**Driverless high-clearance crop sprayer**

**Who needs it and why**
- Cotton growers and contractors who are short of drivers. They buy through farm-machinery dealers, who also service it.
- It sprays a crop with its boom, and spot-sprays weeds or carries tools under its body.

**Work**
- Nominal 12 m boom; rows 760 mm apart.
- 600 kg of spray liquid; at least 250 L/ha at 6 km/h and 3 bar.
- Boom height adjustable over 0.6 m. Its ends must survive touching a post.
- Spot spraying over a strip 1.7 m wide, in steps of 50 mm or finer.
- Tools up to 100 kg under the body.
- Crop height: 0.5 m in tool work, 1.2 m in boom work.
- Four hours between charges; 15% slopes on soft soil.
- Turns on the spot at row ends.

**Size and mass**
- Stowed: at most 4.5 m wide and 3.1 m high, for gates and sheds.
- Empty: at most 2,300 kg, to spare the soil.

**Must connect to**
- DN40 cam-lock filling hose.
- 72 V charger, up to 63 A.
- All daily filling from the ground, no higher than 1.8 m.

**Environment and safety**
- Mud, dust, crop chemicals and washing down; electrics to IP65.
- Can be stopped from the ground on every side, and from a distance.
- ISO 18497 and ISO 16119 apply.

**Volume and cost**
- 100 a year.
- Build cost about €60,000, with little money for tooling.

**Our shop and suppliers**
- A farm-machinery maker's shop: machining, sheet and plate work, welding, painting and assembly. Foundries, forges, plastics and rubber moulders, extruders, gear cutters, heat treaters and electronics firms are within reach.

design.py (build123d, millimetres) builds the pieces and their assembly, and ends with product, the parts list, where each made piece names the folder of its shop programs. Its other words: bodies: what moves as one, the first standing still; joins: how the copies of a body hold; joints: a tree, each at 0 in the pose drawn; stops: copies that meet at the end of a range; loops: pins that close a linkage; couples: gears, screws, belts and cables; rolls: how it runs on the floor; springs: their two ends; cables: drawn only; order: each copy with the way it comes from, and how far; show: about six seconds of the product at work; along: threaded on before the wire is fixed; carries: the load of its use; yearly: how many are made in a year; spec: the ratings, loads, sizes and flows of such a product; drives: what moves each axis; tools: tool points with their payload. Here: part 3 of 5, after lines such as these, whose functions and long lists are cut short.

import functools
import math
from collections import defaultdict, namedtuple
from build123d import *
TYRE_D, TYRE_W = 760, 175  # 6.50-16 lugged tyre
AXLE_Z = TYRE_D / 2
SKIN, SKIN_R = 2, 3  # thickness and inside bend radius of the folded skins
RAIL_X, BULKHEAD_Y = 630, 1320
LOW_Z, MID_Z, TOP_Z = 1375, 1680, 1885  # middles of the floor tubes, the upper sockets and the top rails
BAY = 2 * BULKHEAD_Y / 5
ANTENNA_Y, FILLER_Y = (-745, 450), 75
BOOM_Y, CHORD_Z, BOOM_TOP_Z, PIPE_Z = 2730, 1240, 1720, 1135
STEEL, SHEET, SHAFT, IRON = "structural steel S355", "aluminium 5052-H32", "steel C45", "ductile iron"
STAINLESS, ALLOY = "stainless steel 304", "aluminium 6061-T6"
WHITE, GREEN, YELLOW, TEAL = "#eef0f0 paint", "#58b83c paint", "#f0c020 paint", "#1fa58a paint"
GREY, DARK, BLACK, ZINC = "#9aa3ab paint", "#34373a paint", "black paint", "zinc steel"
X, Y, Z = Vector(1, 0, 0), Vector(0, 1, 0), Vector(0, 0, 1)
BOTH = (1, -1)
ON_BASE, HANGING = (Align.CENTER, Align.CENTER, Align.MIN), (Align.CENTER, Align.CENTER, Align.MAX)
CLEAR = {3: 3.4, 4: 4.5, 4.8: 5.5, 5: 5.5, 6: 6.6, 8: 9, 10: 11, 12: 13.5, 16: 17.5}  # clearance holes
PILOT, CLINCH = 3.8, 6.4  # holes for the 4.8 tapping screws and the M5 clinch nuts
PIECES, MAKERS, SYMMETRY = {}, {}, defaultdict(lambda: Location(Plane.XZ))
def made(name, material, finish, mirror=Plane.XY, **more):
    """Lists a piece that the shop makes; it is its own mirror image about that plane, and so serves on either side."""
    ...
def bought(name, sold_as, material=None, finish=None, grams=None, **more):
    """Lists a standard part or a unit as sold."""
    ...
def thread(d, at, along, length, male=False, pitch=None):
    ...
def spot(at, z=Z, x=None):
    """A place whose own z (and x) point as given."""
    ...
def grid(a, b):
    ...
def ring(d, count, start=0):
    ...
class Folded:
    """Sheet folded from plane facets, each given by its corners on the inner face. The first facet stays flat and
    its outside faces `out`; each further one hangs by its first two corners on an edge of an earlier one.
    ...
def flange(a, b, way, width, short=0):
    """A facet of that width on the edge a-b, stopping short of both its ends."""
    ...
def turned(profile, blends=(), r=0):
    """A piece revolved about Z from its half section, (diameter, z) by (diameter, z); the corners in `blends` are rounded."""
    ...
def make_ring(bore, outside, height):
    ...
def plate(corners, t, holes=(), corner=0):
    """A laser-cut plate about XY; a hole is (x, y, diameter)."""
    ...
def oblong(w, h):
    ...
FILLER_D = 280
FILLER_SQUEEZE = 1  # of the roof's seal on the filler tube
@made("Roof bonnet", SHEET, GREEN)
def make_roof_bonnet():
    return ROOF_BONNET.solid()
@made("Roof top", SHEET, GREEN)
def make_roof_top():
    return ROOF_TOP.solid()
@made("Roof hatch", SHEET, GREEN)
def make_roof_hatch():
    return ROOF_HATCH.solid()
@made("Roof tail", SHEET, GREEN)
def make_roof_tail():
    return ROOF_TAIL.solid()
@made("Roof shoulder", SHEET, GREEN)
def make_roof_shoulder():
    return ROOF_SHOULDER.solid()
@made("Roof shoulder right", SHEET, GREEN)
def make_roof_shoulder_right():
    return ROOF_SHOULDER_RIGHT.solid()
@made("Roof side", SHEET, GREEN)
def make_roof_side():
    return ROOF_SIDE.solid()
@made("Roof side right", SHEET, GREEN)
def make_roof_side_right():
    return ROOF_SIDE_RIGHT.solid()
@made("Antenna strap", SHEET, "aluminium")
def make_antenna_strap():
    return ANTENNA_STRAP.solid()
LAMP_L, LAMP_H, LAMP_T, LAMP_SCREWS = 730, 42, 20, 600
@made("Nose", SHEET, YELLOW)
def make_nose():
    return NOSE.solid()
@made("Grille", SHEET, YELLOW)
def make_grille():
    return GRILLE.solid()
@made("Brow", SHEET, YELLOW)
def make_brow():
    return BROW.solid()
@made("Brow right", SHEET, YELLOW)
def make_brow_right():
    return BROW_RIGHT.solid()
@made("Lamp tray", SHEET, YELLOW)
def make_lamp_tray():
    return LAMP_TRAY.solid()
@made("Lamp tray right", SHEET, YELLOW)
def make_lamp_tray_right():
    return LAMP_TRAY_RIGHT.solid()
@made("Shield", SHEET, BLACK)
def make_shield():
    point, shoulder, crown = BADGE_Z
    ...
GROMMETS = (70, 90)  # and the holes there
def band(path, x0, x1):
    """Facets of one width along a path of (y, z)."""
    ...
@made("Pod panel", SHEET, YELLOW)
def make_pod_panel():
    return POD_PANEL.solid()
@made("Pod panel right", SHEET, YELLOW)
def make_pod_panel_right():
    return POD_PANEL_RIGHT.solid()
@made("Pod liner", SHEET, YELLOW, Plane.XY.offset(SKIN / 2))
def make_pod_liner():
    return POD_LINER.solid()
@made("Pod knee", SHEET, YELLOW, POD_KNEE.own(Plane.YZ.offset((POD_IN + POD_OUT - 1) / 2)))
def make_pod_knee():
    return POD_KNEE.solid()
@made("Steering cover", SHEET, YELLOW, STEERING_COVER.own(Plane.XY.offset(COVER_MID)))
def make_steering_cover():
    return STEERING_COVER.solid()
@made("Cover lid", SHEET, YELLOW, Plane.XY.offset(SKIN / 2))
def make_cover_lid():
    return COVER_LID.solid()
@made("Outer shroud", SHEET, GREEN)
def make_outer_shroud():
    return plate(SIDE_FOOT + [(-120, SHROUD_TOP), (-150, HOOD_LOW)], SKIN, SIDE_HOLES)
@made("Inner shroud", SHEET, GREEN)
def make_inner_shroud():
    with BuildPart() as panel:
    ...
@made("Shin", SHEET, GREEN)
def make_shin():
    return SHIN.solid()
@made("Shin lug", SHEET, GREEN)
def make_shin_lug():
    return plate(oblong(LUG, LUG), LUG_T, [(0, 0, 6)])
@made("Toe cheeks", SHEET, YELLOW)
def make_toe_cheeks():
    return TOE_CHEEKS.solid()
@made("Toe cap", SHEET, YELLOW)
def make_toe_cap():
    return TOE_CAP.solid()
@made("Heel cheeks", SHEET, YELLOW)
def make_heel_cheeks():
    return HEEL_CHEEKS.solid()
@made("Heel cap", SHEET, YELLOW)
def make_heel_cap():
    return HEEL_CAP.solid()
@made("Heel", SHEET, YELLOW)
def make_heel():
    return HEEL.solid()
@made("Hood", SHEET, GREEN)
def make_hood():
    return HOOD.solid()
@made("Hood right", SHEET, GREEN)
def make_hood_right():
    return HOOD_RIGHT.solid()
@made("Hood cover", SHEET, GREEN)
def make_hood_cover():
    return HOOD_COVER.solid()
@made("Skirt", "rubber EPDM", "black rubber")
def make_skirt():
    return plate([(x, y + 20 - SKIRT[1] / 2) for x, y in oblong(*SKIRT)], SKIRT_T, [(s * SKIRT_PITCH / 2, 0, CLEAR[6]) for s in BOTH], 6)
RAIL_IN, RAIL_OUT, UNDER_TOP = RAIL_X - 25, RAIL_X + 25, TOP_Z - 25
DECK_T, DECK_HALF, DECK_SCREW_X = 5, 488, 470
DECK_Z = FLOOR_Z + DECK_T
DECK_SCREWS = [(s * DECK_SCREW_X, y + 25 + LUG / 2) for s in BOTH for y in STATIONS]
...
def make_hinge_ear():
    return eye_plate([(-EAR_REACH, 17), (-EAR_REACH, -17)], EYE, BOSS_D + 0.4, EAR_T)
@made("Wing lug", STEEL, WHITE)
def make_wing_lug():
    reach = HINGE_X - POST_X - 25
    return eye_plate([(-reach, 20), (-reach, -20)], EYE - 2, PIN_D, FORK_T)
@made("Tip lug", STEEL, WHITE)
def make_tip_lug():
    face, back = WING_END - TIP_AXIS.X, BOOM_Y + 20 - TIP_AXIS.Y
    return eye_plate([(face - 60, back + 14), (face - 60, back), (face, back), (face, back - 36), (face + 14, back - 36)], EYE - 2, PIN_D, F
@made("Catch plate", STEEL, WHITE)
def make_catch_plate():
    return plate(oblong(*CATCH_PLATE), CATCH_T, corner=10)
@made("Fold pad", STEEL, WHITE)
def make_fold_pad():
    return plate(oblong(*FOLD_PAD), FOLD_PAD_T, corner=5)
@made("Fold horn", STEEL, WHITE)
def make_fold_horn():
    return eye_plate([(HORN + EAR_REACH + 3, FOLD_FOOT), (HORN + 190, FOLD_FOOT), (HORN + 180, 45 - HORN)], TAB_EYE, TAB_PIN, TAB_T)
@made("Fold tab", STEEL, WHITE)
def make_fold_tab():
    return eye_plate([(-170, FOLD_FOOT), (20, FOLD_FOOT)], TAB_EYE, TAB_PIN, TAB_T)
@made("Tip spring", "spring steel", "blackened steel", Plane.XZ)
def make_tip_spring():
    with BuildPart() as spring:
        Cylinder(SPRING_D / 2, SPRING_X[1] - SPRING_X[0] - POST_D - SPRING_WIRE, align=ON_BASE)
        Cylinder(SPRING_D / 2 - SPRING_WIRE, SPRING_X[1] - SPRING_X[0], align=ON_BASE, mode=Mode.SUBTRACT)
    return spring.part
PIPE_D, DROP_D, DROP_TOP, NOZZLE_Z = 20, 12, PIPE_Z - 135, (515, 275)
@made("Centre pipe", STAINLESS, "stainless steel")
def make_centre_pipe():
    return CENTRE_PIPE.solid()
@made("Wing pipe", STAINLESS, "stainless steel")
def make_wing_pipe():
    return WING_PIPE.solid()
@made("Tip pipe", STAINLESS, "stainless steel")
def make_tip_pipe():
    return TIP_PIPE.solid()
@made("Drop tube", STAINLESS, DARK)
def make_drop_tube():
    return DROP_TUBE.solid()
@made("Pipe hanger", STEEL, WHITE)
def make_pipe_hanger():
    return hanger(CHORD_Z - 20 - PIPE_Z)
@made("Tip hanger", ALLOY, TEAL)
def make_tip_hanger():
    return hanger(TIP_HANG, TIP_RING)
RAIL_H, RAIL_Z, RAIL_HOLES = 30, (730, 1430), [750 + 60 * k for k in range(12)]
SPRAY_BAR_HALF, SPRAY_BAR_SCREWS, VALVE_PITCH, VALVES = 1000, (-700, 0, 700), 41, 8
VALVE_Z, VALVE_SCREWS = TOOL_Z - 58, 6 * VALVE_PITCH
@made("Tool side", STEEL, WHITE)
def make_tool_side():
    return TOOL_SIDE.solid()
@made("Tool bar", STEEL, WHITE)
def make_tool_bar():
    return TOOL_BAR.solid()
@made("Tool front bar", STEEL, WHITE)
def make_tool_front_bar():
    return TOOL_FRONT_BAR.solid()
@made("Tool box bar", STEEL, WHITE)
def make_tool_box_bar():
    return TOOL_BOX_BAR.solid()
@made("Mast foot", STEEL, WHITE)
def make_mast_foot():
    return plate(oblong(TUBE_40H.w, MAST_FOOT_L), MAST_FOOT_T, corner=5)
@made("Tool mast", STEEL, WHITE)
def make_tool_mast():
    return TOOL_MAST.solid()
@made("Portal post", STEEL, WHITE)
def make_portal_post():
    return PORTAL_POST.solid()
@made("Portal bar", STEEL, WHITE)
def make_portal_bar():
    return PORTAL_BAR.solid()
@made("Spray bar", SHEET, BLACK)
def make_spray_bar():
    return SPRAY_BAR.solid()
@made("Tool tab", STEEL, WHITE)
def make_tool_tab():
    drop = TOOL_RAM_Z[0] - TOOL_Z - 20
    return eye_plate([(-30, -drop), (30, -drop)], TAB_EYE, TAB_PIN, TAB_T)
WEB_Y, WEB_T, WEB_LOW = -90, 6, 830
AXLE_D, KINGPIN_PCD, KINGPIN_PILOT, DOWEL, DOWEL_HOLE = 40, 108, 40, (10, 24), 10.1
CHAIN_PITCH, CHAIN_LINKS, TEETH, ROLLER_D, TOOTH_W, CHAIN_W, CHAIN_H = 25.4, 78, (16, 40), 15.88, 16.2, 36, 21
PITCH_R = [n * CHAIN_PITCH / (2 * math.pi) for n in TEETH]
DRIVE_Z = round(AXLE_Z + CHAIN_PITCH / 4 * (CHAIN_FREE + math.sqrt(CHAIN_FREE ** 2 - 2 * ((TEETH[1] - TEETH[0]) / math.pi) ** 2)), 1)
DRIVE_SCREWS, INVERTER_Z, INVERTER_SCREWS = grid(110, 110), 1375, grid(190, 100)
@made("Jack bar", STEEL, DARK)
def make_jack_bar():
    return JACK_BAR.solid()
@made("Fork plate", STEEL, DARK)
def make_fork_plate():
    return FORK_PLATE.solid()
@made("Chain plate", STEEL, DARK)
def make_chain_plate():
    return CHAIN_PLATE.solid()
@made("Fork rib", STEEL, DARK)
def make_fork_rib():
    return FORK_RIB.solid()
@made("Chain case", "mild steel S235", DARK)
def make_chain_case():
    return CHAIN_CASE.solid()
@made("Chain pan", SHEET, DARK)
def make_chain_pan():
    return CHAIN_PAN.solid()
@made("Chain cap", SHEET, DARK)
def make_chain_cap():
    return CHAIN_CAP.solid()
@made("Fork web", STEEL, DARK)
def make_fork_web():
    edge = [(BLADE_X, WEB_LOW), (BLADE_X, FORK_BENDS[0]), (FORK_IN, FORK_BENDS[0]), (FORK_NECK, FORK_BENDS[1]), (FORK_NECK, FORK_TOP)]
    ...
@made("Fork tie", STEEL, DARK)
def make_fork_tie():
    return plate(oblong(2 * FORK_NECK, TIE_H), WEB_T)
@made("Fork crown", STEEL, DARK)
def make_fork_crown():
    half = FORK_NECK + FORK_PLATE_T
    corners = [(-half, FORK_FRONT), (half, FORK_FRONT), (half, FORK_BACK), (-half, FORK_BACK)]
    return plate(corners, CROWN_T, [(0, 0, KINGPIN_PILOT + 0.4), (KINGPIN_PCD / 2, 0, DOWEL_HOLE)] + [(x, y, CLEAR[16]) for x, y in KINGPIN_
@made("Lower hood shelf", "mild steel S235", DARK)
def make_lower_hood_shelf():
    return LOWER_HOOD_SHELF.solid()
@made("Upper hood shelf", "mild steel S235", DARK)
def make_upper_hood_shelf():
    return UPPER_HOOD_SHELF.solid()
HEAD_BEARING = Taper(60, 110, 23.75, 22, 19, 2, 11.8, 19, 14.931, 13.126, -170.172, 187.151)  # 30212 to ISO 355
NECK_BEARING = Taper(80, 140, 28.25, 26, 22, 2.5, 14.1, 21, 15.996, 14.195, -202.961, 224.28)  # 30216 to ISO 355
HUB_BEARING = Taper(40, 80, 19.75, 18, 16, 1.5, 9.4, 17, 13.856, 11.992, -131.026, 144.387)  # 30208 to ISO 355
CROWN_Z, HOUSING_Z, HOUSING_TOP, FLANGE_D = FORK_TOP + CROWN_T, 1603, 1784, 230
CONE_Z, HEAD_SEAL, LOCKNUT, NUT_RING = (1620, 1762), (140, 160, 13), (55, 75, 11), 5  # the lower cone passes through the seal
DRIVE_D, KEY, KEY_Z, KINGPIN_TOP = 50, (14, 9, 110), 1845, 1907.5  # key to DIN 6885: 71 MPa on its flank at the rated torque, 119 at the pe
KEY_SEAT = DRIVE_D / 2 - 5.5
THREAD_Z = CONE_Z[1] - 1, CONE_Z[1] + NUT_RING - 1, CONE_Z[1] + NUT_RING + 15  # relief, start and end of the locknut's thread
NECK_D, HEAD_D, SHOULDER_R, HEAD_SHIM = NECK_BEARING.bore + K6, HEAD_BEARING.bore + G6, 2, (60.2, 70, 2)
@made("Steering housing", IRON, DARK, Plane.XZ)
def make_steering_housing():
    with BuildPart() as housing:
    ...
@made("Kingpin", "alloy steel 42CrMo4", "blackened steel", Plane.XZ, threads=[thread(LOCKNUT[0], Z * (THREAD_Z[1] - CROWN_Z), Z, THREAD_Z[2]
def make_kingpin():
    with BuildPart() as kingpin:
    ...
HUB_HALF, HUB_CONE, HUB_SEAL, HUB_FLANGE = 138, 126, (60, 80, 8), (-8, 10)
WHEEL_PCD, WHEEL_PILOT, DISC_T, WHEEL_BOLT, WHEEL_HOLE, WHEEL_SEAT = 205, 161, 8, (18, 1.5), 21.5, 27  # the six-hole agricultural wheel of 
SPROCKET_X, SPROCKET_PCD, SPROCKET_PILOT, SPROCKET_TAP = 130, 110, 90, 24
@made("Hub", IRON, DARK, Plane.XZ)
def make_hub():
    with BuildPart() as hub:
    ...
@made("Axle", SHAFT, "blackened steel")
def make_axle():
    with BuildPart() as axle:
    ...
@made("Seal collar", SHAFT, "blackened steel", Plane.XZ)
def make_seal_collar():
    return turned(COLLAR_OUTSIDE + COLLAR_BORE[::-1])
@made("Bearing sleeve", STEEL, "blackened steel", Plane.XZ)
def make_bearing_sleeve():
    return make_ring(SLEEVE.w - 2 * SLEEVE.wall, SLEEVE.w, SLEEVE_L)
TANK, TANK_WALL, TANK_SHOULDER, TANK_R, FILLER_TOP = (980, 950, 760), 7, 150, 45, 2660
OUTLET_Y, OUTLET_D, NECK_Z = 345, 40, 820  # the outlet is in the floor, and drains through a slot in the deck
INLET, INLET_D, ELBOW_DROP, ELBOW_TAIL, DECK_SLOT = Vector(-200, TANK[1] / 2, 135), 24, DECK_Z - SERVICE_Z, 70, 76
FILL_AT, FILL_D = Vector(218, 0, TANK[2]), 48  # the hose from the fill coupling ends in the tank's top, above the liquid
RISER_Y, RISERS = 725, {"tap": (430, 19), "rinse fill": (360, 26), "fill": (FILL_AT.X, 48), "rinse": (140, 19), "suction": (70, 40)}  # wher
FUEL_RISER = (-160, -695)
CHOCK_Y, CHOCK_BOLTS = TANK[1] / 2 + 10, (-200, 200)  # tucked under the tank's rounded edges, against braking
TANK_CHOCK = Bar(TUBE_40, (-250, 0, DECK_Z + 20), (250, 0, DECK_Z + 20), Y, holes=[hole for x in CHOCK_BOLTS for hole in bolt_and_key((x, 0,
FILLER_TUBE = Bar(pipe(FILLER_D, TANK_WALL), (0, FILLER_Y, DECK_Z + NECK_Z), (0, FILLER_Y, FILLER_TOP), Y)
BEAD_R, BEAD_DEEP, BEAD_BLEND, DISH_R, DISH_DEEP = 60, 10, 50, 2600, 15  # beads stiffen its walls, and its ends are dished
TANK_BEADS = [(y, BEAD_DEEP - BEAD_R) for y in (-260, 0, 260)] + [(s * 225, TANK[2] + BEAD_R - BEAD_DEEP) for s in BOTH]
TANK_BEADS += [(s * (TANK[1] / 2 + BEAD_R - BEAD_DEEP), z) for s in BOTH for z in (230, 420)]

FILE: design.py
STRAP_X, STRAP_W, STRAP_FOOT, PACKER_T = 300, 50, 40, 8  # packers under the feet are chosen to draw the straps tight
Unit = namedtuple("Unit", "at size screws m")  # a bought unit on the deck: middle, size, pitch of its four tapped feet, thread
UNITS = {"Generator": Unit((-160, -1050), (620, 430, 440), (520, 320), 8), "Power box": Unit((340, -1050), (260, 400, 200), (200, 320), 6),
         "Converter": Unit((40, -630), (220, 130, 70), (180, 90), 6), "Receiver": Unit((330, -630), (150, 130, 50), (110, 90), 6),
         "Pump": Unit((-230, 1110), (440, 220, 230), (240, 160), 8), "Rinse tank": Unit((290, 1060), (360, 420, 420), (260, 320), 8),
         "Valve block": Unit((-270, 880), (380, 110, 190), (320, 60), 6)}
CASE, CASE_WALL, CASE_AT, FIN = (170, 180, 64), 4, (-300, -630), (3, 18, 14)  # fin: thickness, height, pitch
BOARD, BOARD_Z, MODULE_SCREWS = (164, 179.6, 2), 18, grid(84, 76)
CASE_SCREWS, MOUNT = [(x, CASE[2] / 2 + z) for x, z in grid(CASE[0] - 12, CASE[2] - 12)], (20, 20)
CORNER, GASKET_T, GASKET_GAP = 15, 3, 2  # spacers stop the end plates with the foam squeezed by a third
END_Y = CASE[1] / 2 + GASKET_GAP
TERMINAL_Y, MODULE_PLUG = 20, (72, -58)  # on the board: its row of terminals, and the plug of the vision module
CASE_LIFT = 10  # of the case's floor over the feet of its end plates
CASE_FEET = [(x, s * (END_Y + 22)) for x in (-60, 60) for s in BOTH]
GLANDS = [(x, 42) for x in (-50, 0, 50)]
TANK_PATH = [(TANK[1] / 2, 0), (TANK[1] / 2, TANK[2] - TANK_SHOULDER), (TANK[1] / 2 - TANK_SHOULDER, TANK[2])]
STRAP_RUN = [(TANK[1] / 2 + STRAP_FOOT, PACKER_T), (TANK[1] / 2, PACKER_T), *TANK_PATH[1:]]
STRAP_BOLT = TANK[1] / 2 + STRAP_FOOT - 18
TANK_STRAP = Folded(band(STRAP_RUN + [(-y, z) for y, z in STRAP_RUN[::-1]], -STRAP_W / 2, STRAP_W / 2), Z, [((0, s * STRAP_BOLT, PACKER_T), CLEAR[10]) for s in BOTH])
END_FACETS = band([(END_Y, CASE[2] + 8), (END_Y, -CASE_LIFT), (END_Y + 36, -CASE_LIFT)], -CASE[0] / 2, CASE[0] / 2)
CASE_END = Folded(END_FACETS + [flange(*END_FACETS[0][:2], Y, 18)], Y,
                  [((x, END_Y, z), CLEAR[4]) for x, z in CASE_SCREWS] + [((x, y, -CASE_LIFT), CLEAR[5]) for x, y in CASE_FEET if y > 0]
                  + [((x, END_Y, z), 20.5) for x, z in GLANDS])
REAR_PANEL = Folded([[(x, BULKHEAD_Y + 25, z + (DECK_Z + TOP_Z + 25) / 2) for x, z in oblong(2 * RAIL_OUT, TOP_Z + 20 - DECK_Z)]], Y,
                    [((s * PANEL_SCREW_X, BULKHEAD_Y + 25, z), CLEAR[6]) for s in BOTH for z in PANEL_SCREWS])


@made("Filler tube", "HDPE", "white plastic")
def make_filler_tube():
    return FILLER_TUBE.solid()


@made("Tank chock", STEEL, WHITE)
def make_tank_chock():
    return TANK_CHOCK.solid()


@made("Tank strap", STAINLESS, "stainless steel")
def make_tank_strap():
    return TANK_STRAP.solid()


@made("Case end", SHEET, BLACK)
def make_case_end():
    return CASE_END.solid()


@made("Rear panel", SHEET, YELLOW)
def make_rear_panel():
    return REAR_PANEL.solid()


def feet(unit):
    return [(unit.at[0] + x, unit.at[1] + y) for x, y in grid(*unit.screws)]


@made("Deck", SHEET, "aluminium")
def make_deck():
    holes = [(x, y, CLEAR[unit.m]) for unit in UNITS.values() for x, y in feet(unit)]
    holes += [(x, y, CLEAR[6]) for x, y in DECK_SCREWS]
    holes += [(x, FILLER_Y + s * CHOCK_Y, CLEAR[8]) for x in CHOCK_BOLTS for s in BOTH]
    holes += [(x, FILLER_Y + y, CLEAR[10]) for x, y in grid(2 * STRAP_X, 2 * STRAP_BOLT)]
    holes += [(CASE_AT[0] + x, CASE_AT[1] + y, CLEAR[5]) for x, y in CASE_FEET]
    holes += [(x, RISER_Y, 1.5 * d + 12) for x, d in RISERS.values()] + [(*FUEL_RISER, 22)]
    with BuildPart() as deck:
        add(plate(oblong(2 * DECK_HALF, 2 * BULKHEAD_Y + 40), DECK_T, holes, 15))
        with BuildSketch() as slot:
            with Locations((0, FILLER_Y + OUTLET_Y - ELBOW_TAIL / 2)):
                SlotCenterToCenter(ELBOW_TAIL, DECK_SLOT, rotation=90)
        extrude(slot.sketch, amount=DECK_T, both=True, mode=Mode.SUBTRACT)
    return deck.part


@made("Strap packer", STAINLESS, "stainless steel")
def make_strap_packer():
    return plate(oblong(STRAP_W, 32), PACKER_T, [(0, 0, CLEAR[10])], 3)


def tank_body(inset, top):
    """The tank's shape, that far inside its skin, with the filler neck up to `top`."""
    with BuildPart() as body:
        with BuildSketch(Plane.YZ) as section:
            Polygon(*TANK_PATH, *[(-y, z) for y, z in TANK_PATH[::-1]], align=None)
            fillet(section.vertices(), 2 * TANK_R)
            with Locations(*TANK_BEADS):
                Circle(BEAD_R, mode=Mode.SUBTRACT)
            fillet(section.vertices(Select.LAST), BEAD_BLEND)
            if inset:
                offset(amount=-inset)
        extrude(section.sketch, amount=TANK[0] / 2 - inset, both=True)
        fillet(body.faces().filter_by(Axis.X).edges(), TANK_R - inset)
        with Locations(*[(s * (TANK[0] / 2 + DISH_R - DISH_DEEP), 0, TANK[2] / 2) for s in BOTH]):
            Sphere(DISH_R + inset, rotation=(0, 0, 90), mode=Mode.SUBTRACT)
        with Locations((0, 0, TANK[2] - 2 * TANK_WALL)):
            Cylinder(FILLER_D / 2 - inset, top - TANK[2] + 2 * TANK_WALL, align=ON_BASE)
        fillet(body.edges().filter_by(GeomType.CIRCLE).filter_by(lambda edge: abs(edge.radius + inset - FILLER_D / 2) < 0.1).sort_by(Axis.Z)[0], 20 + inset)
    return body.part


@made("Tank", "HDPE", "white plastic", Plane.YZ)
def make_tank():
    with BuildPart() as tank:
        add(tank_body(0, NECK_Z))
        add(tank_body(TANK_WALL, NECK_Z + 1), mode=Mode.SUBTRACT)
        for place, d in ((Pos(0, OUTLET_Y, 0), OUTLET_D), (spot(INLET, -Y), INLET_D), (spot(FILL_AT, -Z), FILL_D)):
            with Locations(place):
                Cylinder(d / 2, 2 * TANK_WALL, align=ON_BASE, mode=Mode.SUBTRACT)
    return tank.part


def case_section():
    """Outline and bore of the controller's finned stock case: two grooves carry the board, four corners take screws."""
    w, h, inner = CASE[0] / 2, CASE[2], CASE[0] / 2 - CASE_WALL
    fins = [FIN[2] * (k - 5.5) for k in range(12)]
    outline = [(-w, 0), (w, 0), (w, h)] + [p for x in fins[::-1] for p in ((x + FIN[0] / 2, h), (x + FIN[0] / 2, h + FIN[1]), (x - FIN[0] / 2, h + FIN[1]), (x - FIN[0] / 2, h))] + [(-w, h)]
    groove = BOARD[0] / 2 + 0.2
    side = [(w - CORNER, CASE_WALL), (w - CORNER, CORNER), (groove - 3, CORNER), (groove - 3, BOARD_Z), (groove, BOARD_Z), (groove, BOARD_Z + BOARD[2] + 0.3), (groove - 3, BOARD_Z + BOARD[2] + 0.3), (groove - 3, BOARD_Z + 5),
            (inner, BOARD_Z + 5), (inner, h - CORNER), (w - CORNER, h - CORNER), (w - CORNER, h - CASE_WALL)]
    return outline, side + [(-x, z) for x, z in side[::-1]]


CASE_TAP = 12


@bought("Controller case", "stock finned aluminium case 170 x 64, 180 long, with board slots, drilled and tapped by its maker", "aluminium 6063-T6", "black anodised aluminium", 1430,
        threads=[thread(4, (x, s * CASE[1] / 2, z), Y * -s, CASE_TAP) for x, z in CASE_SCREWS for s in BOTH])
def make_controller_case():
    outline, bore = case_section()
    with BuildPart() as case:
        with BuildSketch(Plane.XZ) as section:
            Polygon(*outline, align=None)
            Polygon(*bore, align=None, mode=Mode.SUBTRACT)
        extrude(section.sketch, amount=CASE[1] / 2, both=True)
        with Locations(*[spot((x, s * CASE[1] / 2, z), Y * s) for x, z in CASE_SCREWS for s in BOTH]):
            Cylinder(4 / 2, CASE_TAP, align=HANGING, mode=Mode.SUBTRACT)
        with Locations(*[(x, y, CASE[2]) for x, y in MODULE_SCREWS]):
            Cylinder(CLEAR[3] / 2, CASE_WALL, align=HANGING, mode=Mode.SUBTRACT)
    return case.part


@made("Case gasket", "foam", "black rubber")
def make_case_gasket():
    """Of closed-cell EPDM."""
    with BuildPart() as gasket:
        with BuildSketch() as outline:
            Rectangle(CASE[0], CASE[2])
            Rectangle(CASE[0] - 2 * CORNER, CASE[2] - 2 * CASE_WALL, mode=Mode.SUBTRACT)
            Rectangle(CASE[0] - 2 * CASE_WALL, CASE[2] - 2 * CORNER, mode=Mode.SUBTRACT)
            with Locations(*[(x, z - CASE[2] / 2) for x, z in CASE_SCREWS]):
                Circle(7 / 2, mode=Mode.SUBTRACT)
        extrude(outline.sketch, amount=GASKET_T / 2, both=True)
    return gasket.part


@made("Control board", "FR4", "green plastic", Plane.XZ)
def make_control_board():
    with BuildPart() as board:
        Box(*BOARD, align=ON_BASE)
    return board.part


# ---------------------------------------------------------------- standard fasteners
HEADS = {"ISO4762": {3: (5.5, 3), 4: (7, 4), 5: (8.5, 5), 6: (10, 6), 8: (13, 8), 10: (16, 10), 12: (18, 12), 16: (24, 16)}, "ISO7380": {5: (9.5, 2.75), 6: (10.5, 3.3)},
         "ISO4017": {8: (13, 5.3), 10: (16, 6.4), 12: (18, 7.5), 16: (24, 10)}, "TAPPING": {4.8: (9.1, 3.9)}}
NUTS = {6: (10, 5.2, 7), 8: (13, 6.8, 9.2), 10: (16, 8.4, 11.4), 16: (24, 14.8, 19.6)}  # across flats, hexagon's height, whole height
KINDS = {"ISO4762": "Cap screw", "ISO7380": "Button screw", "ISO4017": "Bolt", "ISO4026": "Set screw", "TAPPING": "Tapping screw"}


def hexagon(flats, z, height):
    with BuildPart() as prism:
        with BuildSketch(Plane.XY.offset(z)) as section:
            RegularPolygon(flats / 2, 6, major_radius=False)
        extrude(section.sketch, amount=height)
    return prism.part


def make_screw(standard, d, length):
    wide, high = HEADS.get(standard, {}).get(d, (d, 0))
    with BuildPart() as screw:
        Cylinder(d / 2, length, align=HANGING)
        if standard == "ISO4017":
            add(hexagon(wide, 0, high))
        elif standard == "ISO4762":
            Cylinder(wide / 2, high, align=ON_BASE)
        elif high:
            add(turned([(0, 0), (wide, 0), (wide, 0.35 * high), (0.6 * wide, high), (0, high)]))
        if standard != "ISO4017":
            add(hexagon(0.75 * d if standard == "ISO4762" else 0.5 * d, high, -0.4 * d), mode=Mode.SUBTRACT)
    return screw.part


def make_lock_nut(d):
    flats, height, whole = NUTS[d]
    with BuildPart() as nut:
        add(hexagon(flats, 0, height))
        Cylinder(0.45 * flats, whole, align=ON_BASE)
        Cylinder(d / 2, whole, align=ON_BASE, mode=Mode.SUBTRACT)
    return nut.part


def make_shoulder_screw(d, length, head, m, tail):
    """To ISO 7379."""
    with BuildPart() as screw:
        add(turned([(0, head[1]), (head[0], head[1]), (head[0], 0), (d - 0.04, 0), (d - 0.04, -length), (m, -length), (m, -length - tail), (0, -length - tail)]))
        add(hexagon(d / 2, head[1], -head[1] / 2), mode=Mode.SUBTRACT)
    return screw.part

def screw(standard, d, length):
    """Lists a screw when it is first used, and gives its name."""
    size = f"{d}x{length}" if standard == "TAPPING" else f"M{d}x{length}"
    if (name := f"{KINDS[standard]} {size}") not in PIECES:
        bought(name, f"{standard} {size}")(functools.partial(make_screw, standard, d, length))
    return name


PIVOT_L, RAM_EYE = KNUCKLE + 2 * FORK_T, 30
for m in NUTS:
    bought(f"Lock nut M{m}", f"ISO7040 M{m}")(functools.partial(make_lock_nut, m))
for m, size in {6: (6.4, 12, 1.6), 8: (8.4, 16, 1.6), 10: (10.5, 20, 2), 16: (17, 30, 3)}.items():
    bought(f"Washer M{m}", f"ISO7089 M{m}")(functools.partial(make_ring, *size))
bought("End washer", "heavy washer 17 x 56 x 5, DIN 440", "steel", ZINC, 88)(functools.partial(make_ring, 17, 56, 5))
bought("Pivot pin", "zinc-plated shoulder bolt 20 x 70, M16, ISO 7379", "steel", ZINC, 285, threads=[thread(16, -Z * PIVOT_L, -Z, 27, True)])(
    functools.partial(make_shoulder_screw, PIN_D, PIVOT_L, (30, 14), 16, 27))
bought("Ram pin", "zinc-plated shoulder bolt 10 x 30, M8, ISO 7379", "steel", ZINC, 33, threads=[thread(8, -Z * RAM_EYE, -Z, 13, True)])(
    functools.partial(make_shoulder_screw, 10, RAM_EYE, (16, 7), 8, 13))
bought("Track pin", "zinc-plated shoulder bolt 12 x 50, M10, ISO 7379", "steel", ZINC, 70, threads=[thread(10, -Z * 50, -Z, 16, True)])(
    functools.partial(make_shoulder_screw, 12, 50, (18, 9), 10, 16))
bought("Tip pin", "zinc-plated shoulder bolt 8 x 40, M6, ISO 7379", "steel", ZINC, 23, threads=[thread(6, -Z * 40, -Z, 11, True)])(
    functools.partial(make_shoulder_screw, 8, 40, (13, 5.5), 6, 11))
bought("Link shim", "stack of shim rings 20 x 30, DIN 988, chosen to fill the gap", "steel", ZINC, 8)(functools.partial(make_ring, PIN_D + 0.1, 30, LINK_SHIM))
bought("Nut ring", "hardened support ring 55 x 72 x 5", "steel", "blackened steel", 65)(functools.partial(make_ring, LOCKNUT[0] + 0.2, 72, NUT_RING))
bought("Head shim", "stack of shim rings 60 x 70, chosen for 0.03 of preload", "steel", "blackened steel", 16)(functools.partial(make_ring, *HEAD_SHIM))
bought("Case spacer", "spacer 4.2 x 7 x 2", "aluminium", "aluminium", 0.2)(functools.partial(make_ring, 4.2, 7, GASKET_GAP))
bought("Seal washer", "bonded seal washer 3.6 x 7.5 x 1", "stainless steel", "stainless steel", 0.2)(functools.partial(make_ring, 3.6, 7.5, 1))


@bought("Clinch nut", "CLINCH M5")
def make_clinch_nut():
    return turned([(5, -0.9), (CLINCH, -0.9), (CLINCH, 0), (8.7, 0), (8.7, 2), (5, 2)])


@bought("Dowel", "ISO2338 {}x{}".format(*DOWEL))
def make_dowel():
    d, length = DOWEL
    return turned([(0, 0), (d - 2, 0), (d, 1), (d, length - 1), (d - 2, length), (0, length)])


WHEEL_GRIP = DISC_T + HUB_FLANGE[1] - HUB_FLANGE[0]


@bought("Wheel bolt", "wheel bolt M18x1.5 x 26 with 90 degree seat, 24 across flats, class 10.9", "steel", ZINC, 115,
        threads=[thread(WHEEL_BOLT[0], -Z * 5, -Z, WHEEL_GRIP - 5, True, WHEEL_BOLT[1])])
def make_wheel_bolt():
    d = WHEEL_BOLT[0]
    with BuildPart() as bolt:
        add(turned([(0, -WHEEL_GRIP), (d, -WHEEL_GRIP), (d, (d - WHEEL_SEAT) / 2), (WHEEL_SEAT + 2, 1), (WHEEL_SEAT + 2, 3), (0, 3)]))
        add(hexagon(24, 3, 12))
    return bolt.part


def make_grommet(d, squeeze=0):
    bore = d - 10 - 2 * squeeze
    return turned([(bore, -3), (d + 6, -3), (d + 6, 0), (d, 0), (d, SKIN), (d + 6, SKIN), (d + 6, SKIN + 3), (bore, SKIN + 3)])


for hole_d in GROMMETS:
    bought(f"Grommet {hole_d}", f"open grommet for a {hole_d} hole in 2 sheet", "rubber EPDM", "black rubber", hole_d // 5)(functools.partial(make_grommet, hole_d))


@bought("Filler seal", "rubber collar, bore 278, for a 280 tube in a 290 hole of 2 sheet", "rubber EPDM", "black rubber", 70)
def make_filler_seal():
    return make_grommet(FILLER_D + 10, FILLER_SQUEEZE)


@bought("Bush", "flanged plain bush 20 x 23 x 21.5, flange 30, plastic", "filled pa6 with solid lubricant", "dark grey plastic", 4)
def make_bush():
    return turned([(PIN_D + 0.04, BUSH_FLANGE), (30, BUSH_FLANGE), (30, 0), (BUSH_D + 0.08, 0), (BUSH_D + 0.08, -19), (BUSH_D - 1, -20), (PIN_D + 0.04, -20)])


# ---------------------------------------------------------------- bearings, seals, wheel and drives
def make_cup(b):
    slope = math.tan(math.radians(b.angle))
    with BuildPart() as cup:
        Cylinder(b.od / 2, b.c, align=ON_BASE)
        fillet(cup.edges().filter_by(GeomType.CIRCLE).sort_by(Axis.Z)[0], 1.5)
        Cone(0.04 - b.apex * slope, 0.04 + (b.c - b.apex) * slope, b.c, align=ON_BASE, mode=Mode.SUBTRACT)
    return cup.part


def make_cone(b):
    """The inner ring with its cage and rollers."""
    taper = math.radians(b.angle - b.lean)
    slope, length = math.tan(math.radians(b.lean) - taper), 0.68 * b.b
    low, high = b.t - 0.87 * b.b, b.t - 0.19 * b.b  # the raceway lies between two ribs
    r_low, r_high = ((z - b.apex) * slope + 0.05 for z in (low, high))
    cage, flare, rib = (b.bore + b.od) / 4 + 0.2 * b.roller, 0.41 * b.b * math.tan(math.radians(b.lean)), 0.12 * b.roller
    with BuildPart() as cone:
        with Locations((0, 0, (low + high) / 2)):
            Cone(cage - flare, cage + flare, 0.82 * b.b)
            Cone(cage - flare - rib, cage + flare - rib, 0.82 * b.b, mode=Mode.SUBTRACT)
        with Locations(*[Rot(0, 0, 360 * k / b.count) * Pos(0, 0, b.apex) * Rot(0, b.lean, 0) * Pos(0, 0, b.reach) for k in range(b.count)]):
            Cone((b.reach - length / 2) * math.tan(taper), (b.reach + length / 2) * math.tan(taper), length)
        with BuildSketch(Plane.XZ):
            Polygon((b.bore / 2, b.t - b.b), (r_low + rib, b.t - b.b), (r_low + rib, low), (r_low, low), (r_high, high),
                    (r_high + 0.35 * b.roller, high), (r_high + 0.35 * b.roller, b.t), (b.bore / 2, b.t), align=None)
        revolve(axis=Axis.Z)
        fillet(cone.edges().filter_by(GeomType.CIRCLE).group_by(Axis.Z)[-1].sort_by(SortBy.RADIUS)[0], b.corner)
    return cone.part


def make_seal(d, od, w):
    """A lip seal to ISO 6194, its air side on z = 0."""
    return turned([(d + 4, 0), (od + 0.3, 0), (od + 0.3, w), (od - 5, w), (od - 5, 0.3 * w), (d + 6, 0.3 * w), (d + 6, 0.9 * w), (d + 3, 0.9 * w), (d - 0.6, 0.7 * w), (d + 4, 0.3 * w)])


for where, number, sizes, grams in (("Head", 30212, HEAD_BEARING, (290, 590)), ("Neck", 30216, NECK_BEARING, (528, 1072)), ("Hub", 30208, HUB_BEARING, (139, 281))):
    sold = f"taper roller bearing {number}, {sizes.bore} x {sizes.od} x {sizes.t}"
    bought(f"{where} bearing outer ring", sold, "bearing steel 100Cr6", "ground steel", grams[0])(functools.partial(make_cup, sizes))
    bought(f"{where} bearing inner ring", sold, "bearing steel 100Cr6", "ground steel", grams[1])(functools.partial(make_cone, sizes))
for where, seal in (("Head", HEAD_SEAL), ("Hub", HUB_SEAL)):
    bought(f"{where} seal", "rotary shaft seal {} x {} x {}, type A, nbr".format(*seal), "rubber", "black rubber", seal[0] * 0.8)(functools.partial(make_seal, *seal))


@bought("Kingpin nut", "self-locking bearing nut M55x2, 75 x 11", "steel", "blackened steel", 160, threads=[thread(LOCKNUT[0], Vector(), Z, LOCKNUT[2], pitch=2)])
def make_kingpin_nut():
    with BuildPart() as nut:
        add(make_ring(*LOCKNUT))
        with PolarLocations(LOCKNUT[1] / 2, 4):
            Box(6, 7, LOCKNUT[2], align=ON_BASE, mode=Mode.SUBTRACT)
    return nut.part


@bought("Kingpin key", "parallel key DIN6885 A 14 x 9 x 110, steel C45", SHAFT, "steel", 106)
def make_kingpin_key():
    with BuildPart() as key:
        with BuildSketch() as outline:
            SlotOverall(KEY[2], KEY[0])
        extrude(outline.sketch, amount=KEY[1])
    return key.part


STEER_DRIVE = "steering servo drive: 72 V 750 W motor, 10:1 planetary and 60:1 worm reducer, hollow output 50, 600 N m, IP65"
WORM_X, WORM_Z, WORM_FLANGE, WORM_TOP, ENCODER_SCREWS = 90, 64, 14, 124, ring(102, 3, 60)


@bought("Steering reducer", STEER_DRIVE, "aluminium", GREY, 9500, threads=[thread(5, (x, y, WORM_TOP), -Z, 10) for x, y in ENCODER_SCREWS])
def make_steering_reducer():
    with BuildPart() as case:
        with BuildSketch() as foot:
            Circle(FLANGE_D / 2)
            with Locations((FLANGE_D / 2 + 58, 0)):
                Rectangle(FLANGE_D, FLANGE_D, mode=Mode.SUBTRACT)
            with Locations(*HEAD_SCREWS):
                Circle(CLEAR[12] / 2, mode=Mode.SUBTRACT)
        extrude(foot.sketch, amount=WORM_FLANGE)
        add(turned([(82, -4), (HEAD_BEARING.od - 0.1, -4), (HEAD_BEARING.od - 0.1, 0), (130, 0), (130, 20), (152, 24), (152, WORM_TOP - 16), (120, WORM_TOP), (82, WORM_TOP)]))
        with Locations(spot((WORM_X, 0, WORM_Z), Y)):
            Cylinder(42, 150)
        Cylinder(70.2 / 2, 3 * WORM_TOP, mode=Mode.SUBTRACT)
        with Locations(*[(x, y, WORM_TOP) for x, y in ENCODER_SCREWS]):
            Cylinder(5 / 2, 10, align=HANGING, mode=Mode.SUBTRACT)
    return case.part


@bought("Steering output", STEER_DRIVE, "steel", "steel", 1800)
def make_steering_output():
    with BuildPart() as output:
        with Locations((0, 0, THREAD_Z[2] + 0.5 - HOUSING_TOP)):
            add(make_ring(DRIVE_D, 70, KINGPIN_TOP - THREAD_Z[2] - 1))  # it floats on the kingpin, 0.5 each way
        with Locations(((KEY_SEAT + KEY[1] + 0.3) / 2, 0, 0)):
            Box(KEY_SEAT + KEY[1] + 0.3, KEY[0] + 0.04, 2 * WORM_TOP, mode=Mode.SUBTRACT)
    return output.part


@bought("Steering motor", STEER_DRIVE, "steel", BLACK, 5200)
def make_steering_motor():
    with BuildPart() as motor:
        with Locations(spot((WORM_X, 75, WORM_Z), Y)):
            Box(80, 80, 12, align=ON_BASE)
            Cylinder(39, 100, align=ON_BASE)  # planetary stage
        with BuildSketch(Plane(spot((WORM_X, 175, WORM_Z), Y))) as frame:
            RectangleRounded(80, 80, 10)
        extrude(frame.sketch, amount=150)
        with Locations((WORM_X, 300, WORM_Z + 40)):
            Box(40, 30, 18, align=ON_BASE)  # plugs
    return motor.part


@bought("Steering encoder", "absolute magnetic encoder 24 V, 14 bit, in a sealed cap", "aluminium", BLACK, 330)
def make_steering_encoder():
    with BuildPart() as cap:
        add(turned([(72, 0), (118, 0), (118, 5), (80, 5), (80, 36), (0, 36), (0, 19), (72, 19)]))
        with Locations(*ENCODER_SCREWS):
            Cylinder(CLEAR[5] / 2, 5, align=ON_BASE, mode=Mode.SUBTRACT)
    return cap.part


@bought("Encoder magnet", "target magnet for the encoder, 12 x 3, magnetised across", "neodymium", "nickel", 3)
def make_encoder_magnet():
    return turned([(0, 0), (12, 0), (12, 3), (0, 3)])


WHEEL_DRIVE = "traction gear motor: 72 V 4 kW 3000 rpm with encoder and 24 V spring brake, 25:1 bevel planetary reducer, shaft 40, IP67"
GEARBOX, OUTPUT_D, OUTPUT_END, MOTOR_L = (150, 160), 40, 146, 340


@bought("Traction reducer", WHEEL_DRIVE, "aluminium", GREY, 10500, threads=[thread(10, (x, WEB_Y, z), Y, 22) for x, z in DRIVE_SCREWS])
def make_traction_reducer():
    with BuildPart() as case:
        with Locations((0, (WEB_Y + 70) / 2, 0)):
            Box(GEARBOX[0], 70 - WEB_Y, GEARBOX[1])
        fillet(case.edges().filter_by(Axis.Y), 10)
        with Locations(spot(X * GEARBOX[0] / 2, X)):
            Cylinder(50, 8, align=ON_BASE)
            Cylinder(OUTPUT_D / 2 + 0.05, 120, mode=Mode.SUBTRACT)
        with Locations(*[spot((x, WEB_Y, z), Y) for x, z in DRIVE_SCREWS]):
            Cylinder(10 / 2, 22, align=ON_BASE, mode=Mode.SUBTRACT)
    return case.part


@bought("Traction motor", WHEEL_DRIVE, "steel", BLACK, 15000)
def make_traction_motor():
    with BuildPart() as motor:
        with BuildSketch(Plane.XY.offset(GEARBOX[1] / 2)) as frame:
            RectangleRounded(130, 130, 22)
        extrude(frame.sketch, amount=MOTOR_L - 80)
        with Locations((0, 0, GEARBOX[1] / 2)):
            Cylinder(60, MOTOR_L, align=ON_BASE)  # brake and encoder
        with Locations((0, 0, 290)):
            Box(180, 70, 70)  # plug sockets
    return motor.part


def key_outline():
    with BuildSketch() as outline:
        Circle(OUTPUT_D / 2)
        with Locations((OUTPUT_D / 2, 0)):
            Rectangle(6, 12)
    return outline.sketch


@bought("Traction output", WHEEL_DRIVE, "steel", "steel", 1300)
def make_traction_output():
    with BuildPart() as shaft:
        with Locations((0, 0, 15.2)):
            Cylinder(OUTPUT_D / 2, OUTPUT_END - 15.2, align=ON_BASE)
        extrude(Plane.XY.offset(88) * key_outline(), amount=OUTPUT_END - 88)  # with its key
    return shaft.part


CHAIN_RISE = DRIVE_Z - AXLE_Z
CHAIN_LEAN = math.asin((PITCH_R[1] - PITCH_R[0]) / CHAIN_RISE)


def rollers():
    """The chain's rollers, with the hub at the origin and the motor's sprocket on +Y."""
    small, big = PITCH_R
    run, wrap = CHAIN_RISE * math.cos(CHAIN_LEAN), math.pi / 2 - CHAIN_LEAN
    half = []
    for k in range(CHAIN_LINKS // 2 + 1):
        s = k * CHAIN_PITCH
        if s < small * wrap:
            half.append((small * math.sin(s / small), CHAIN_RISE + small * math.cos(s / small)))
        elif (s := s - small * wrap) < run:
            half.append((small * math.sin(wrap) + s * math.sin(CHAIN_LEAN), CHAIN_RISE + small * math.cos(wrap) - s * math.cos(CHAIN_LEAN)))
        else:
            turn = math.pi - (CHAIN_LINKS // 2 - k) * CHAIN_PITCH / big
            half.append((big * math.sin(turn), big * math.cos(turn)))
    return half + [(-x, y) for x, y in half[1:-1]]


def sprocket_outline(teeth):
    r = teeth * CHAIN_PITCH / (2 * math.pi)
    with BuildSketch() as gap:
        Circle(ROLLER_D / 2 + 0.04)
        Polygon((-4, -6.9), (10.5, -14.5), (10.5, 14.5), (-4, 6.9), align=None)
    with BuildSketch() as outline:
        Circle(r + 7)
        with PolarLocations(r, teeth, 90):
            add(gap.sketch, mode=Mode.SUBTRACT)
    return outline.sketch


SPROCKET_HUB, KEY_TOP = (80, 30), OUTPUT_D / 2 + 3
ON_KEY = Vector(KEY_TOP, 0, -SPROCKET_HUB[1] / 2)


@bought("Motor sprocket", "sprocket 16B-1, 16 teeth, bore 40, keyway 12, tapped M8 over the key", SHAFT, "blackened steel", 2300, threads=[thread(8, ON_KEY, X, 16)])
def make_motor_sprocket():
    with BuildPart() as sprocket:
        extrude(sprocket_outline(TEETH[0]), amount=TOOTH_W)
        Cylinder(SPROCKET_HUB[0] / 2, SPROCKET_HUB[1], align=HANGING)
        extrude(key_outline(), amount=SPROCKET_HUB[1], both=True, mode=Mode.SUBTRACT)
        with Locations(spot(ON_KEY, X)):
            Cylinder(8 / 2, SPROCKET_HUB[0] / 2, align=ON_BASE, mode=Mode.SUBTRACT)
    return sprocket.part


@bought("Hub sprocket", "plate sprocket 16B-1, 40 teeth, bore 90, six holes 13.5 on 110, six windows", SHAFT, "blackened steel", 7200)
def make_hub_sprocket():
    with BuildPart() as sprocket:
        extrude(sprocket_outline(TEETH[1]), amount=TOOTH_W)
        Hole(SPROCKET_PILOT / 2)
        with Locations(*ring(SPROCKET_PCD, 6)):
            Hole(CLEAR[12] / 2)
        with Locations(*ring(212, 6, 30)):
            Hole(62 / 2)
    return sprocket.part


@bought("Chain", "roller chain 16B-1, simplex, 78 pitches, with connecting link", "steel", "blackened steel", 5350)
def make_chain():
    def loop(grow):
        small, big = (r + grow for r in PITCH_R)
        c, s = math.cos(CHAIN_LEAN), math.sin(CHAIN_LEAN)
        with BuildSketch() as outline:
            with BuildLine():
                ThreePointArc((small * c, CHAIN_RISE + small * s), (0, CHAIN_RISE + small), (-small * c, CHAIN_RISE + small * s))
                ThreePointArc((big * c, big * s), (0, -big), (-big * c, big * s))
                for side in BOTH:
                    Line((side * small * c, CHAIN_RISE + small * s), (side * big * c, big * s))
            make_face()
        return outline.sketch
    with BuildPart() as chain:
        for z in ((TOOTH_W - CHAIN_W) / 2, TOOTH_W + 0.4):
            extrude(Plane.XY.offset(z) * (loop(CHAIN_H / 2) - loop(-CHAIN_H / 2)), amount=(CHAIN_W - TOOTH_W) / 2 - 0.4)
        with Locations(*[(x, y, TOOTH_W / 2) for x, y in rollers()]):
            Cylinder(ROLLER_D / 2, TOOTH_W + 2)
    return chain.part


WHEEL = "reinforced agricultural wheel 5.50F x 16, six holes on 205, with reinforced lugged tyre 6.50-16, rim and tyre rated 1400 kg at 10 km/h"
RIM_D, RIM_W, LUGS = 406, 140, 16


@bought("Rim", WHEEL, "steel", GREY, 10000)
def make_rim():
    back, half = HUB_FLANGE[0] - DISC_T, RIM_W / 2
    with BuildPart() as rim:
        add(turned([(WHEEL_PILOT, back), (RIM_D - 8, back), (RIM_D - 8, -half - 4), (RIM_D + 40, -half - 4), (RIM_D + 40, -half), (RIM_D, -half), (RIM_D, half),
                    (RIM_D + 40, half), (RIM_D + 40, half + 4), (RIM_D - 8, half + 4), (RIM_D - 8, HUB_FLANGE[0]), (WHEEL_PILOT, HUB_FLANGE[0])]))
        with Locations(*[spot((x, y, back), -Z) for x, y in ring(WHEEL_PCD, 6)]):
            CounterSinkHole(WHEEL_HOLE / 2, WHEEL_SEAT / 2, DISC_T, 90)
    return rim.part


@bought("Tyre", WHEEL, "rubber NR", "black rubber", 13500)
def make_tyre():
    half = [(RIM_D, RIM_W / 2), (RIM_D + 44, RIM_W / 2), (RIM_D + 150, TYRE_W / 2), (TYRE_D - 130, TYRE_W / 2), (TYRE_D - 24, TYRE_W / 2 - 10), (TYRE_D, 30)]
    with BuildPart() as tyre:
        add(turned(half + [(d, -z) for d, z in half[::-1]]))
        with Locations(*[Rot(0, 0, 360 * (k + (s > 0) / 2) / LUGS) * Pos(TYRE_D / 2, 0, s * 78) * Rot(s * 35, 0, 0) for k in range(LUGS) for s in BOTH]):
            Box(60, 80, 130, mode=Mode.SUBTRACT)  # between the lugs
    return tyre.part


# ---------------------------------------------------------------- actuators and guides
RAM_SLOT, RAM_ROD = 45, 30


def make_ram_housing(stroke):
    """About the rear pin, which lies along Y; the rod points to +Z and the motor lies at -X."""
    with BuildPart() as housing:
        with BuildSketch(Plane.XY.offset(RAM_SLOT + 5)) as gearbox:
            with Locations((-26, 0)):
                SlotCenterToCenter(52, 56)
        extrude(gearbox.sketch, amount=45)
        with Locations((0, 0, -14)):
            Box(28, RAM_EYE, RAM_SLOT + 20, align=ON_BASE)
            Box(30, TAB_T + 1, RAM_SLOT + 14, align=ON_BASE, mode=Mode.SUBTRACT)
        with Locations((0, 0, RAM_SLOT + 50)):
            Cylinder(22, stroke + 50, align=ON_BASE)
            Cylinder(RAM_ROD / 2 + 0.1, stroke + 50, align=ON_BASE, mode=Mode.SUBTRACT)
            with Locations((-52, 0, 0)):
                Cylinder(28, 110, align=ON_BASE)
        with Locations(spot(Vector(), Y)):
            Cylinder(TAB_PIN / 2, RAM_EYE, mode=Mode.SUBTRACT)
    return housing.part

def make_ram_rod(stroke):
    """About the front pin."""
    with BuildPart() as ram_rod:
        with Locations((0, 0, 14)):
            Cylinder(RAM_ROD / 2, stroke + 200 + 14 - RAM_SLOT - 50, align=HANGING)
            Box(28, RAM_EYE, RAM_SLOT + 22, align=HANGING)
            Box(32, TAB_T + 1, RAM_SLOT + 14, align=HANGING, mode=Mode.SUBTRACT)
        with Locations(spot(Vector(), Y)):
            Cylinder(TAB_PIN / 2, RAM_EYE, mode=Mode.SUBTRACT)
    return ram_rod.part


for kind, stroke, rating in (("Lift", 300, "6800 N, holds 13 kN, 7 mm/s"), ("Fold", 300, "4500 N, 15 mm/s"), ("Tool", 400, "1500 N, 50 mm/s")):
    sold = f"electric linear actuator 24 V 10 A, {rating}, stroke {stroke}, self-locking, end switches that are set to the joint's range, CAN position feedback, IP66"
    bought(f"{kind} actuator housing", sold, "aluminium", DARK, 3400)(functools.partial(make_ram_housing, stroke))
    bought(f"{kind} actuator rod", sold, "stainless steel", "chrome", 3 * stroke)(functools.partial(make_ram_rod, stroke))

GUIDE = "chromed profile rail 20, 700 long, with two flanged carriages, scrapers and grease nipples, 17.8 kN"


@bought("Guide rail", GUIDE, "bearing steel", "ground steel", 1520)
def make_guide_rail():
    with BuildPart() as rail:
        Box(RAIL_Z[1] - RAIL_Z[0], 20, 17.5, align=ON_BASE)
        with GridLocations(0, 20, 1, 2), Locations((0, 0, 9)):
            Box(RAIL_Z[1] - RAIL_Z[0], 5.4, 5, mode=Mode.SUBTRACT)
        with Locations(*[(z - sum(RAIL_Z) / 2, 0, 17.5) for z in RAIL_HOLES]):
            CounterBoreHole(3, 4.75, 8.5)
    return rail.part


@bought("Guide carriage", GUIDE, "bearing steel", "#1d2a4a paint", 400, threads=[thread(6, (x, y, RAIL_H), -Z, 10) for x, y in grid(*CARRIAGE_HOLES)])
def make_guide_carriage():
    with BuildPart() as carriage:
        with Locations((0, 0, RAIL_H)):
            Box(50.5, 63, 10, align=HANGING)
            Box(77.5, 42, RAIL_H - 4.6, align=HANGING)
        Box(80, 20.1, 17.55, align=ON_BASE, mode=Mode.SUBTRACT)
        with GridLocations(0, 20, 1, 2), Locations((0, 0, 9)):
            Box(77.5, 5.3, 4.9)
        with Locations(*[(x, y, RAIL_H) for x, y in grid(*CARRIAGE_HOLES)]):
            Cylinder(6 / 2, 10, align=HANGING, mode=Mode.SUBTRACT)
    return carriage.part


@bought("Tip buffer", "rubber buffer 25 x 20 with stud M6 x 12", "rubber", "black rubber", 22, threads=[thread(6, Vector(), -Z, 12, True)])
def make_tip_buffer():
    return turned([(0, -12), (6, -12), (6, 0), (BUFFER[0], 0), (BUFFER[0], BUFFER[1]), (0, BUFFER[1])])


@bought("Tip magnet", "neodymium pot magnet 60 x 15, 1100 N, with stud M8 x 15", "steel", "nickel", 310, threads=[thread(8, Vector(), -Z, 15, True)])
def make_tip_magnet():
    return turned([(0, -15), (8, -15), (8, 0), (MAGNET[0], 0), MAGNET, (0, MAGNET[1])])


# ---------------------------------------------------------------- wet parts
def pipe_fitting(nose):
    """A clamp ring on the spray pipe, along X, with a drip stop and a stem of that half section under it."""
    with BuildPart() as body:
        add(turned([(6, -8), (20, -8), *nose]))
        with Locations(spot(Vector(), X)):
            Cylinder(15, 24)
        with Locations(spot((0, 8, -26), Y)):
            Cylinder(10, 16, align=ON_BASE)
        with Locations(spot(Vector(), X)):
            Cylinder(PIPE_D / 2, 24, mode=Mode.SUBTRACT)
        Cylinder(3, 30, align=HANGING, mode=Mode.SUBTRACT)
    return body.part


@bought("Row nozzle", "clamp-on nozzle body for 20 pipe with drip stop and flat spray tip, 0.8 L/min at 3 bar", "PP", "black plastic", 45)
def make_row_nozzle():
    return pipe_fitting([(20, -42), (26, -42), (26, -54), (12, -60), (2, -60), (6, -54)])


@bought("Drop adapter", "clamp-on nozzle body for 20 pipe with drip stop, rubber hose knuckle and 12 compression outlet", "PP", "black plastic", 85)
def make_drop_adapter():
    seat = DROP_TOP - PIPE_Z
    return pipe_fitting([(20, -42), (24, -42), (24, -56), (18, -56), (18, seat), (22, seat), (22, seat - 25), (DROP_D, seat - 25), (DROP_D, seat), (6, seat)])


def twin_nozzle(blind):
    with BuildPart() as head:
        Cylinder(12, 44)
        with Locations(spot(Vector(), X)):
            Cylinder(9, 70)
            Cylinder(1.5, 70, mode=Mode.SUBTRACT)
        with Locations((0, 0, 8 if blind else -22)):
            Cylinder(DROP_D / 2, 44, align=ON_BASE, mode=Mode.SUBTRACT)
        Cylinder(4, 10, align=ON_BASE, mode=Mode.SUBTRACT)
    return head.part


bought("Twin nozzle", "clamp-on twin cone nozzle for 12 tube, 2 x 0.4 L/min at 3 bar", "acetal (POM)", "white plastic", 30)(functools.partial(twin_nozzle, False))
bought("End nozzle", "twin cone end nozzle with crimp sleeve for 12 tube, 2 x 0.4 L/min at 3 bar", "acetal (POM)", "white plastic", 30)(functools.partial(twin_nozzle, True))


@bought("Tube plug", "ribbed end plug for 35 x 3 tube", "LDPE", "black plastic", 6)
def make_tube_plug():
    rib = TIP_D - 2 * TIP_WALL + 0.1
    return turned([(25, -14), (28, -14), (rib, -12), (rib, 0), (TIP_D, 0), (TIP_D, 3), (TIP_D - 3, 5), (0, 5), (0, 2), (25, 2)])


@bought("Pipe cap", "crimp-on end cap for 20 pipe", "stainless steel", "stainless steel", 45)
def make_pipe_cap():
    return turned([(PIPE_D, -15), (25, -15), (25, 3), (0, 3), (0, 0), (PIPE_D, 0)])


@bought("Hose tail", "crimp-on hose tail, 20 pipe to 13 hose", "stainless steel", "stainless steel", 55)
def make_hose_tail():
    return turned([(PIPE_D, -15), (25, -15), (25, 6), (13, 6), (13, 30), (9, 30), (9, 0), (PIPE_D, 0)])


BANK_TOP, BANK_PORT, BANK_PLUG = 22, 105, 60  # on its top: an inlet, a through port at each end, and the socket


@bought("Valve bank", "bank of eight 24 V 4 W solenoid spot nozzles, 41 apart, shut without power, with three ports and blanking caps", "PA6-GF30", "black plastic", 1100,
        threads=[thread(5, X * s * VALVE_SCREWS / 2, Y, 14) for s in BOTH])
def make_valve_bank():
    with BuildPart() as bank:
        with Locations((0, 18, -8)):
            Box(VALVES * VALVE_PITCH - 2, 36, 60)
        with GridLocations(VALVE_PITCH, 0, VALVES, 1):
            with Locations(spot(Y * 36, Y)):
                Cylinder(13, 26, align=ON_BASE)
            with Locations((0, 18, -38)):
                Cylinder(10, 60, align=HANGING)
        with Locations(*[spot(X * s * VALVE_SCREWS / 2, Y) for s in BOTH]):
            Cylinder(5 / 2, 14, align=ON_BASE, mode=Mode.SUBTRACT)
        with Locations(*[(x, 18, BANK_TOP) for x in (-BANK_PORT, -BANK_PLUG, 0, BANK_PORT)]):
            Cylinder(8, 15, align=ON_BASE)
    return bank.part


@bought("Tank pad", "self-adhesive EPDM foam pad 80 x 30 x 6", "EPDM foam", "black rubber", 3)
def make_tank_pad():
    with BuildPart() as pad:
        Box(30, 80, 6, align=ON_BASE)
    return pad.part


@bought("Tank lid", "vented tank lid 280 with clamp ring", "PP", "light grey plastic", 700)
def make_tank_lid():
    return turned([(FILLER_D, -35), (FILLER_D + 30, -35), (FILLER_D + 30, 14), (FILLER_D - 20, 30), (0, 30), (0, 24), (FILLER_D - 30, 24), (FILLER_D - 30, 0), (FILLER_D, 0)])


@bought("Tank outlet", "weld-in bottom outlet 40 with elbow and 32 hose tail", "HDPE", "black plastic", 240)
def make_tank_outlet():
    with BuildPart() as outlet:
        add(turned([(0, TANK_WALL), (OUTLET_D - 0.4, TANK_WALL), (OUTLET_D - 0.4, 0), (70, 0), (70, -6), (OUTLET_D, -6), (OUTLET_D, -ELBOW_DROP - 20), (0, -ELBOW_DROP - 20)]))
        with Locations(spot(-Z * ELBOW_DROP, -Y)):
            Cylinder(16, ELBOW_TAIL, align=ON_BASE)
            Cylinder(13, ELBOW_TAIL, align=ON_BASE, mode=Mode.SUBTRACT)
        with Locations((0, 0, TANK_WALL)):
            Cylinder(14, TANK_WALL + ELBOW_DROP + 14, align=HANGING, mode=Mode.SUBTRACT)
    return outlet.part


FILL_TAIL = 50


@bought("Fill inlet", "spin-weld tank inlet 48 with overfill valve and 38 hose tail", "HDPE", "black plastic", 110)
def make_fill_inlet():
    return turned([(32, -TANK_WALL), (FILL_D - 0.4, -TANK_WALL), (FILL_D - 0.4, 0), (68, 0), (68, 6), (38, 6), (38, FILL_TAIL), (32, FILL_TAIL)])


@bought("Tank inlet", "spin-weld stirring jet 24 with check valve and 13 hose tail", "HDPE", "black plastic", 40)
def make_tank_inlet():
    return turned([(6, -TANK_WALL), (INLET_D - 0.4, -TANK_WALL), (INLET_D - 0.4, 0), (50, 0), (50, 6), (13, 6), (13, 30), (9, 30)])


# ---------------------------------------------------------------- supply, sensors and lamps
def cased(size, taps, m, corner=10):
    """A housing that stands on z = 0, with tapped holes in its base."""
    with BuildPart() as case:
        with BuildSketch() as base:
            RectangleRounded(*size[:2], corner)
        extrude(base.sketch, amount=size[2])
        chamfer(case.edges().group_by(Axis.Z)[-1], min(corner / 2, size[2] / 5))
        with Locations(*taps):
            Cylinder(m / 2, 2.5 * m, align=ON_BASE, mode=Mode.SUBTRACT)
    return case.part


def tapped(taps, m):
    return [thread(m, at, Z, 2.5 * m) for at in taps]


def on_deck(name, sold_as, material, finish, grams):
    return bought(name, sold_as, material, finish, grams, threads=tapped(grid(*UNITS[name].screws), UNITS[name].m))


def deck_case(name, height=None):
    _, size, screws, m = UNITS[name]
    return cased((*size[:2], height or size[2]), grid(*screws), m)


SILENCER = Vector(-270, -190, 230)  # its outlet


@on_deck("Generator", "petrol range extender 72 V 5 kW with starter, fuel pump, silencer and rubber mounts, electrics to IP65", "steel", "#b5541c paint", 49500)
def make_generator():
    with BuildPart() as generator:
        add(deck_case("Generator", 40))
        with Locations((-130, 0, 40)):
            Box(320, 340, 320, align=ON_BASE)  # engine
        with Locations(spot((30, 0, 190), X)):
            Cylinder(130, 250, align=ON_BASE)  # alternator
        with Locations((-130, 0, 360)):
            Cylinder(110, UNITS["Generator"].size[2] - 360, align=ON_BASE)  # air cleaner
        with Locations(spot(SILENCER, X)):
            Cylinder(25, 280, align=ON_BASE)
    return generator.part


@on_deck("Pump", "diaphragm pump 70 L/min 8 bar with 72 V 1.1 kW motor and driver", "aluminium", DARK, 17000)
def make_pump():
    with BuildPart() as pump:
        add(deck_case("Pump", 25))
        with Locations(spot((-210, 0, 100), X)):
            Cylinder(80, 260, align=ON_BASE)  # motor
        with Locations((130, 0, 25)):
            Box(160, 190, 190, align=ON_BASE)  # pump head
    return pump.part


@on_deck("Valve block", "spray control block 24 V: self-cleaning pressure filter, regulator, flow and pressure sensors, six section valves that shut without power, brass inserts", "PA6-GF30", "black plastic", 5500)
def make_valve_block():
    with BuildPart() as block:
        add(deck_case("Valve block", 100))
        with GridLocations(60, 0, 6, 1), Locations((0, 0, 100)):
            Box(50, 70, 90, align=ON_BASE)
    return block.part


# glands in the power box's lid, by thread: outside diameter, and places. M32 takes cables of 11 to 21, M20 those of 7 to 13
BOX_GLANDS, GLAND_H = {32: (40, [(58 * (k % 4 - 1.5), 160 - 52 * (k // 4)) for k in range(12)]), 20: (27, [(34 * (k % 7 - 3), -42 * (k // 7)) for k in range(28)])}, 26


@on_deck("Power box", "distribution box 72 V, 500 A, 900 A for 10 s, with 12 glands M32 and 28 M20: main fuse, precharge, two contactors in series with mirror contacts, "
         "two-channel safety relay with monitored reset, two 24 V cut-off relays, insulation monitor, branch fuses, 24 V and CAN hub, IP65", "aluminium", GREY, 12000)
def make_power_box():
    with BuildPart() as power_box:
        add(deck_case("Power box"))
        for d, places in BOX_GLANDS.values():
            with Locations(*[(x, y, UNITS["Power box"].size[2]) for x, y in places]):
                Cylinder(d / 2, GLAND_H, align=ON_BASE)
    return power_box.part


for name, facts in {"Converter": ("isolated converter 72 V to 24 V, 1500 W, IP67", "aluminium", "aluminium", 3200),
                    "Receiver": ("dual-antenna RTK receiver with inertial sensor and two-channel stop radio, 24 V 6 W", "aluminium", BLACK, 700),
                    "Rinse tank": ("vented rinse and hand-wash tank 50 + 10 L with three hose tails and moulded-in nuts", "HDPE", "white plastic", 4500)}.items():
    on_deck(name, *facts)(functools.partial(deck_case, name))

PACK_TAPS = grid(PACK_SCREWS, BAY)
CAMERA_TAPS, LAMP_TAPS = ([(s * pitch / 2, 0) for s in BOTH] for pitch in (CAMERA_SCREWS, LAMP_SCREWS))
MODULE = (100, 90, 22)
bought("Battery pack", "lithium iron phosphate battery 72 V 105 Ah, 250 A, 450 A for 10 s, with 315 A fuse, contactor on an interlock loop, protection board and thermistors, IP67", "steel", "#6d7780 paint", 66000,
       threads=tapped(PACK_TAPS, 10))(functools.partial(cased, PACK, PACK_TAPS, 10))
bought("Vision module", "AI computing module 48 TOPS, 24 V 25 W, with heat spreader and camera ports", "aluminium", "aluminium", 250,
       threads=tapped(MODULE_SCREWS, 3))(functools.partial(cased, MODULE, MODULE_SCREWS, 3, 4))


def led_bar(size, taps, m):
    """A row of reflectors in a sunk face, between two end caps."""
    length, height, depth = size
    with BuildPart() as bar:
        add(cased(size, taps, m, 4))
        with Locations((0, 0, depth)):
            Box(length - 30, height - 8, 1.5, align=HANGING, mode=Mode.SUBTRACT)
            with GridLocations(length - 28, 0, 2, 1):
                Box(1, height, 2, align=HANGING, mode=Mode.SUBTRACT)  # the caps' seams
            with GridLocations(28, 0, (length - 30) // 28, 1):
                Cone(6, 12, 5, align=HANGING, mode=Mode.SUBTRACT)
    return bar.part


bought("Light bar", "LED light bar 24 V 60 W, IP67", "aluminium", "#b9bcc2 plastic", 900, threads=tapped(LAMP_TAPS, 5))(functools.partial(led_bar, (LAMP_L, LAMP_H, LAMP_T), LAMP_TAPS, 5))
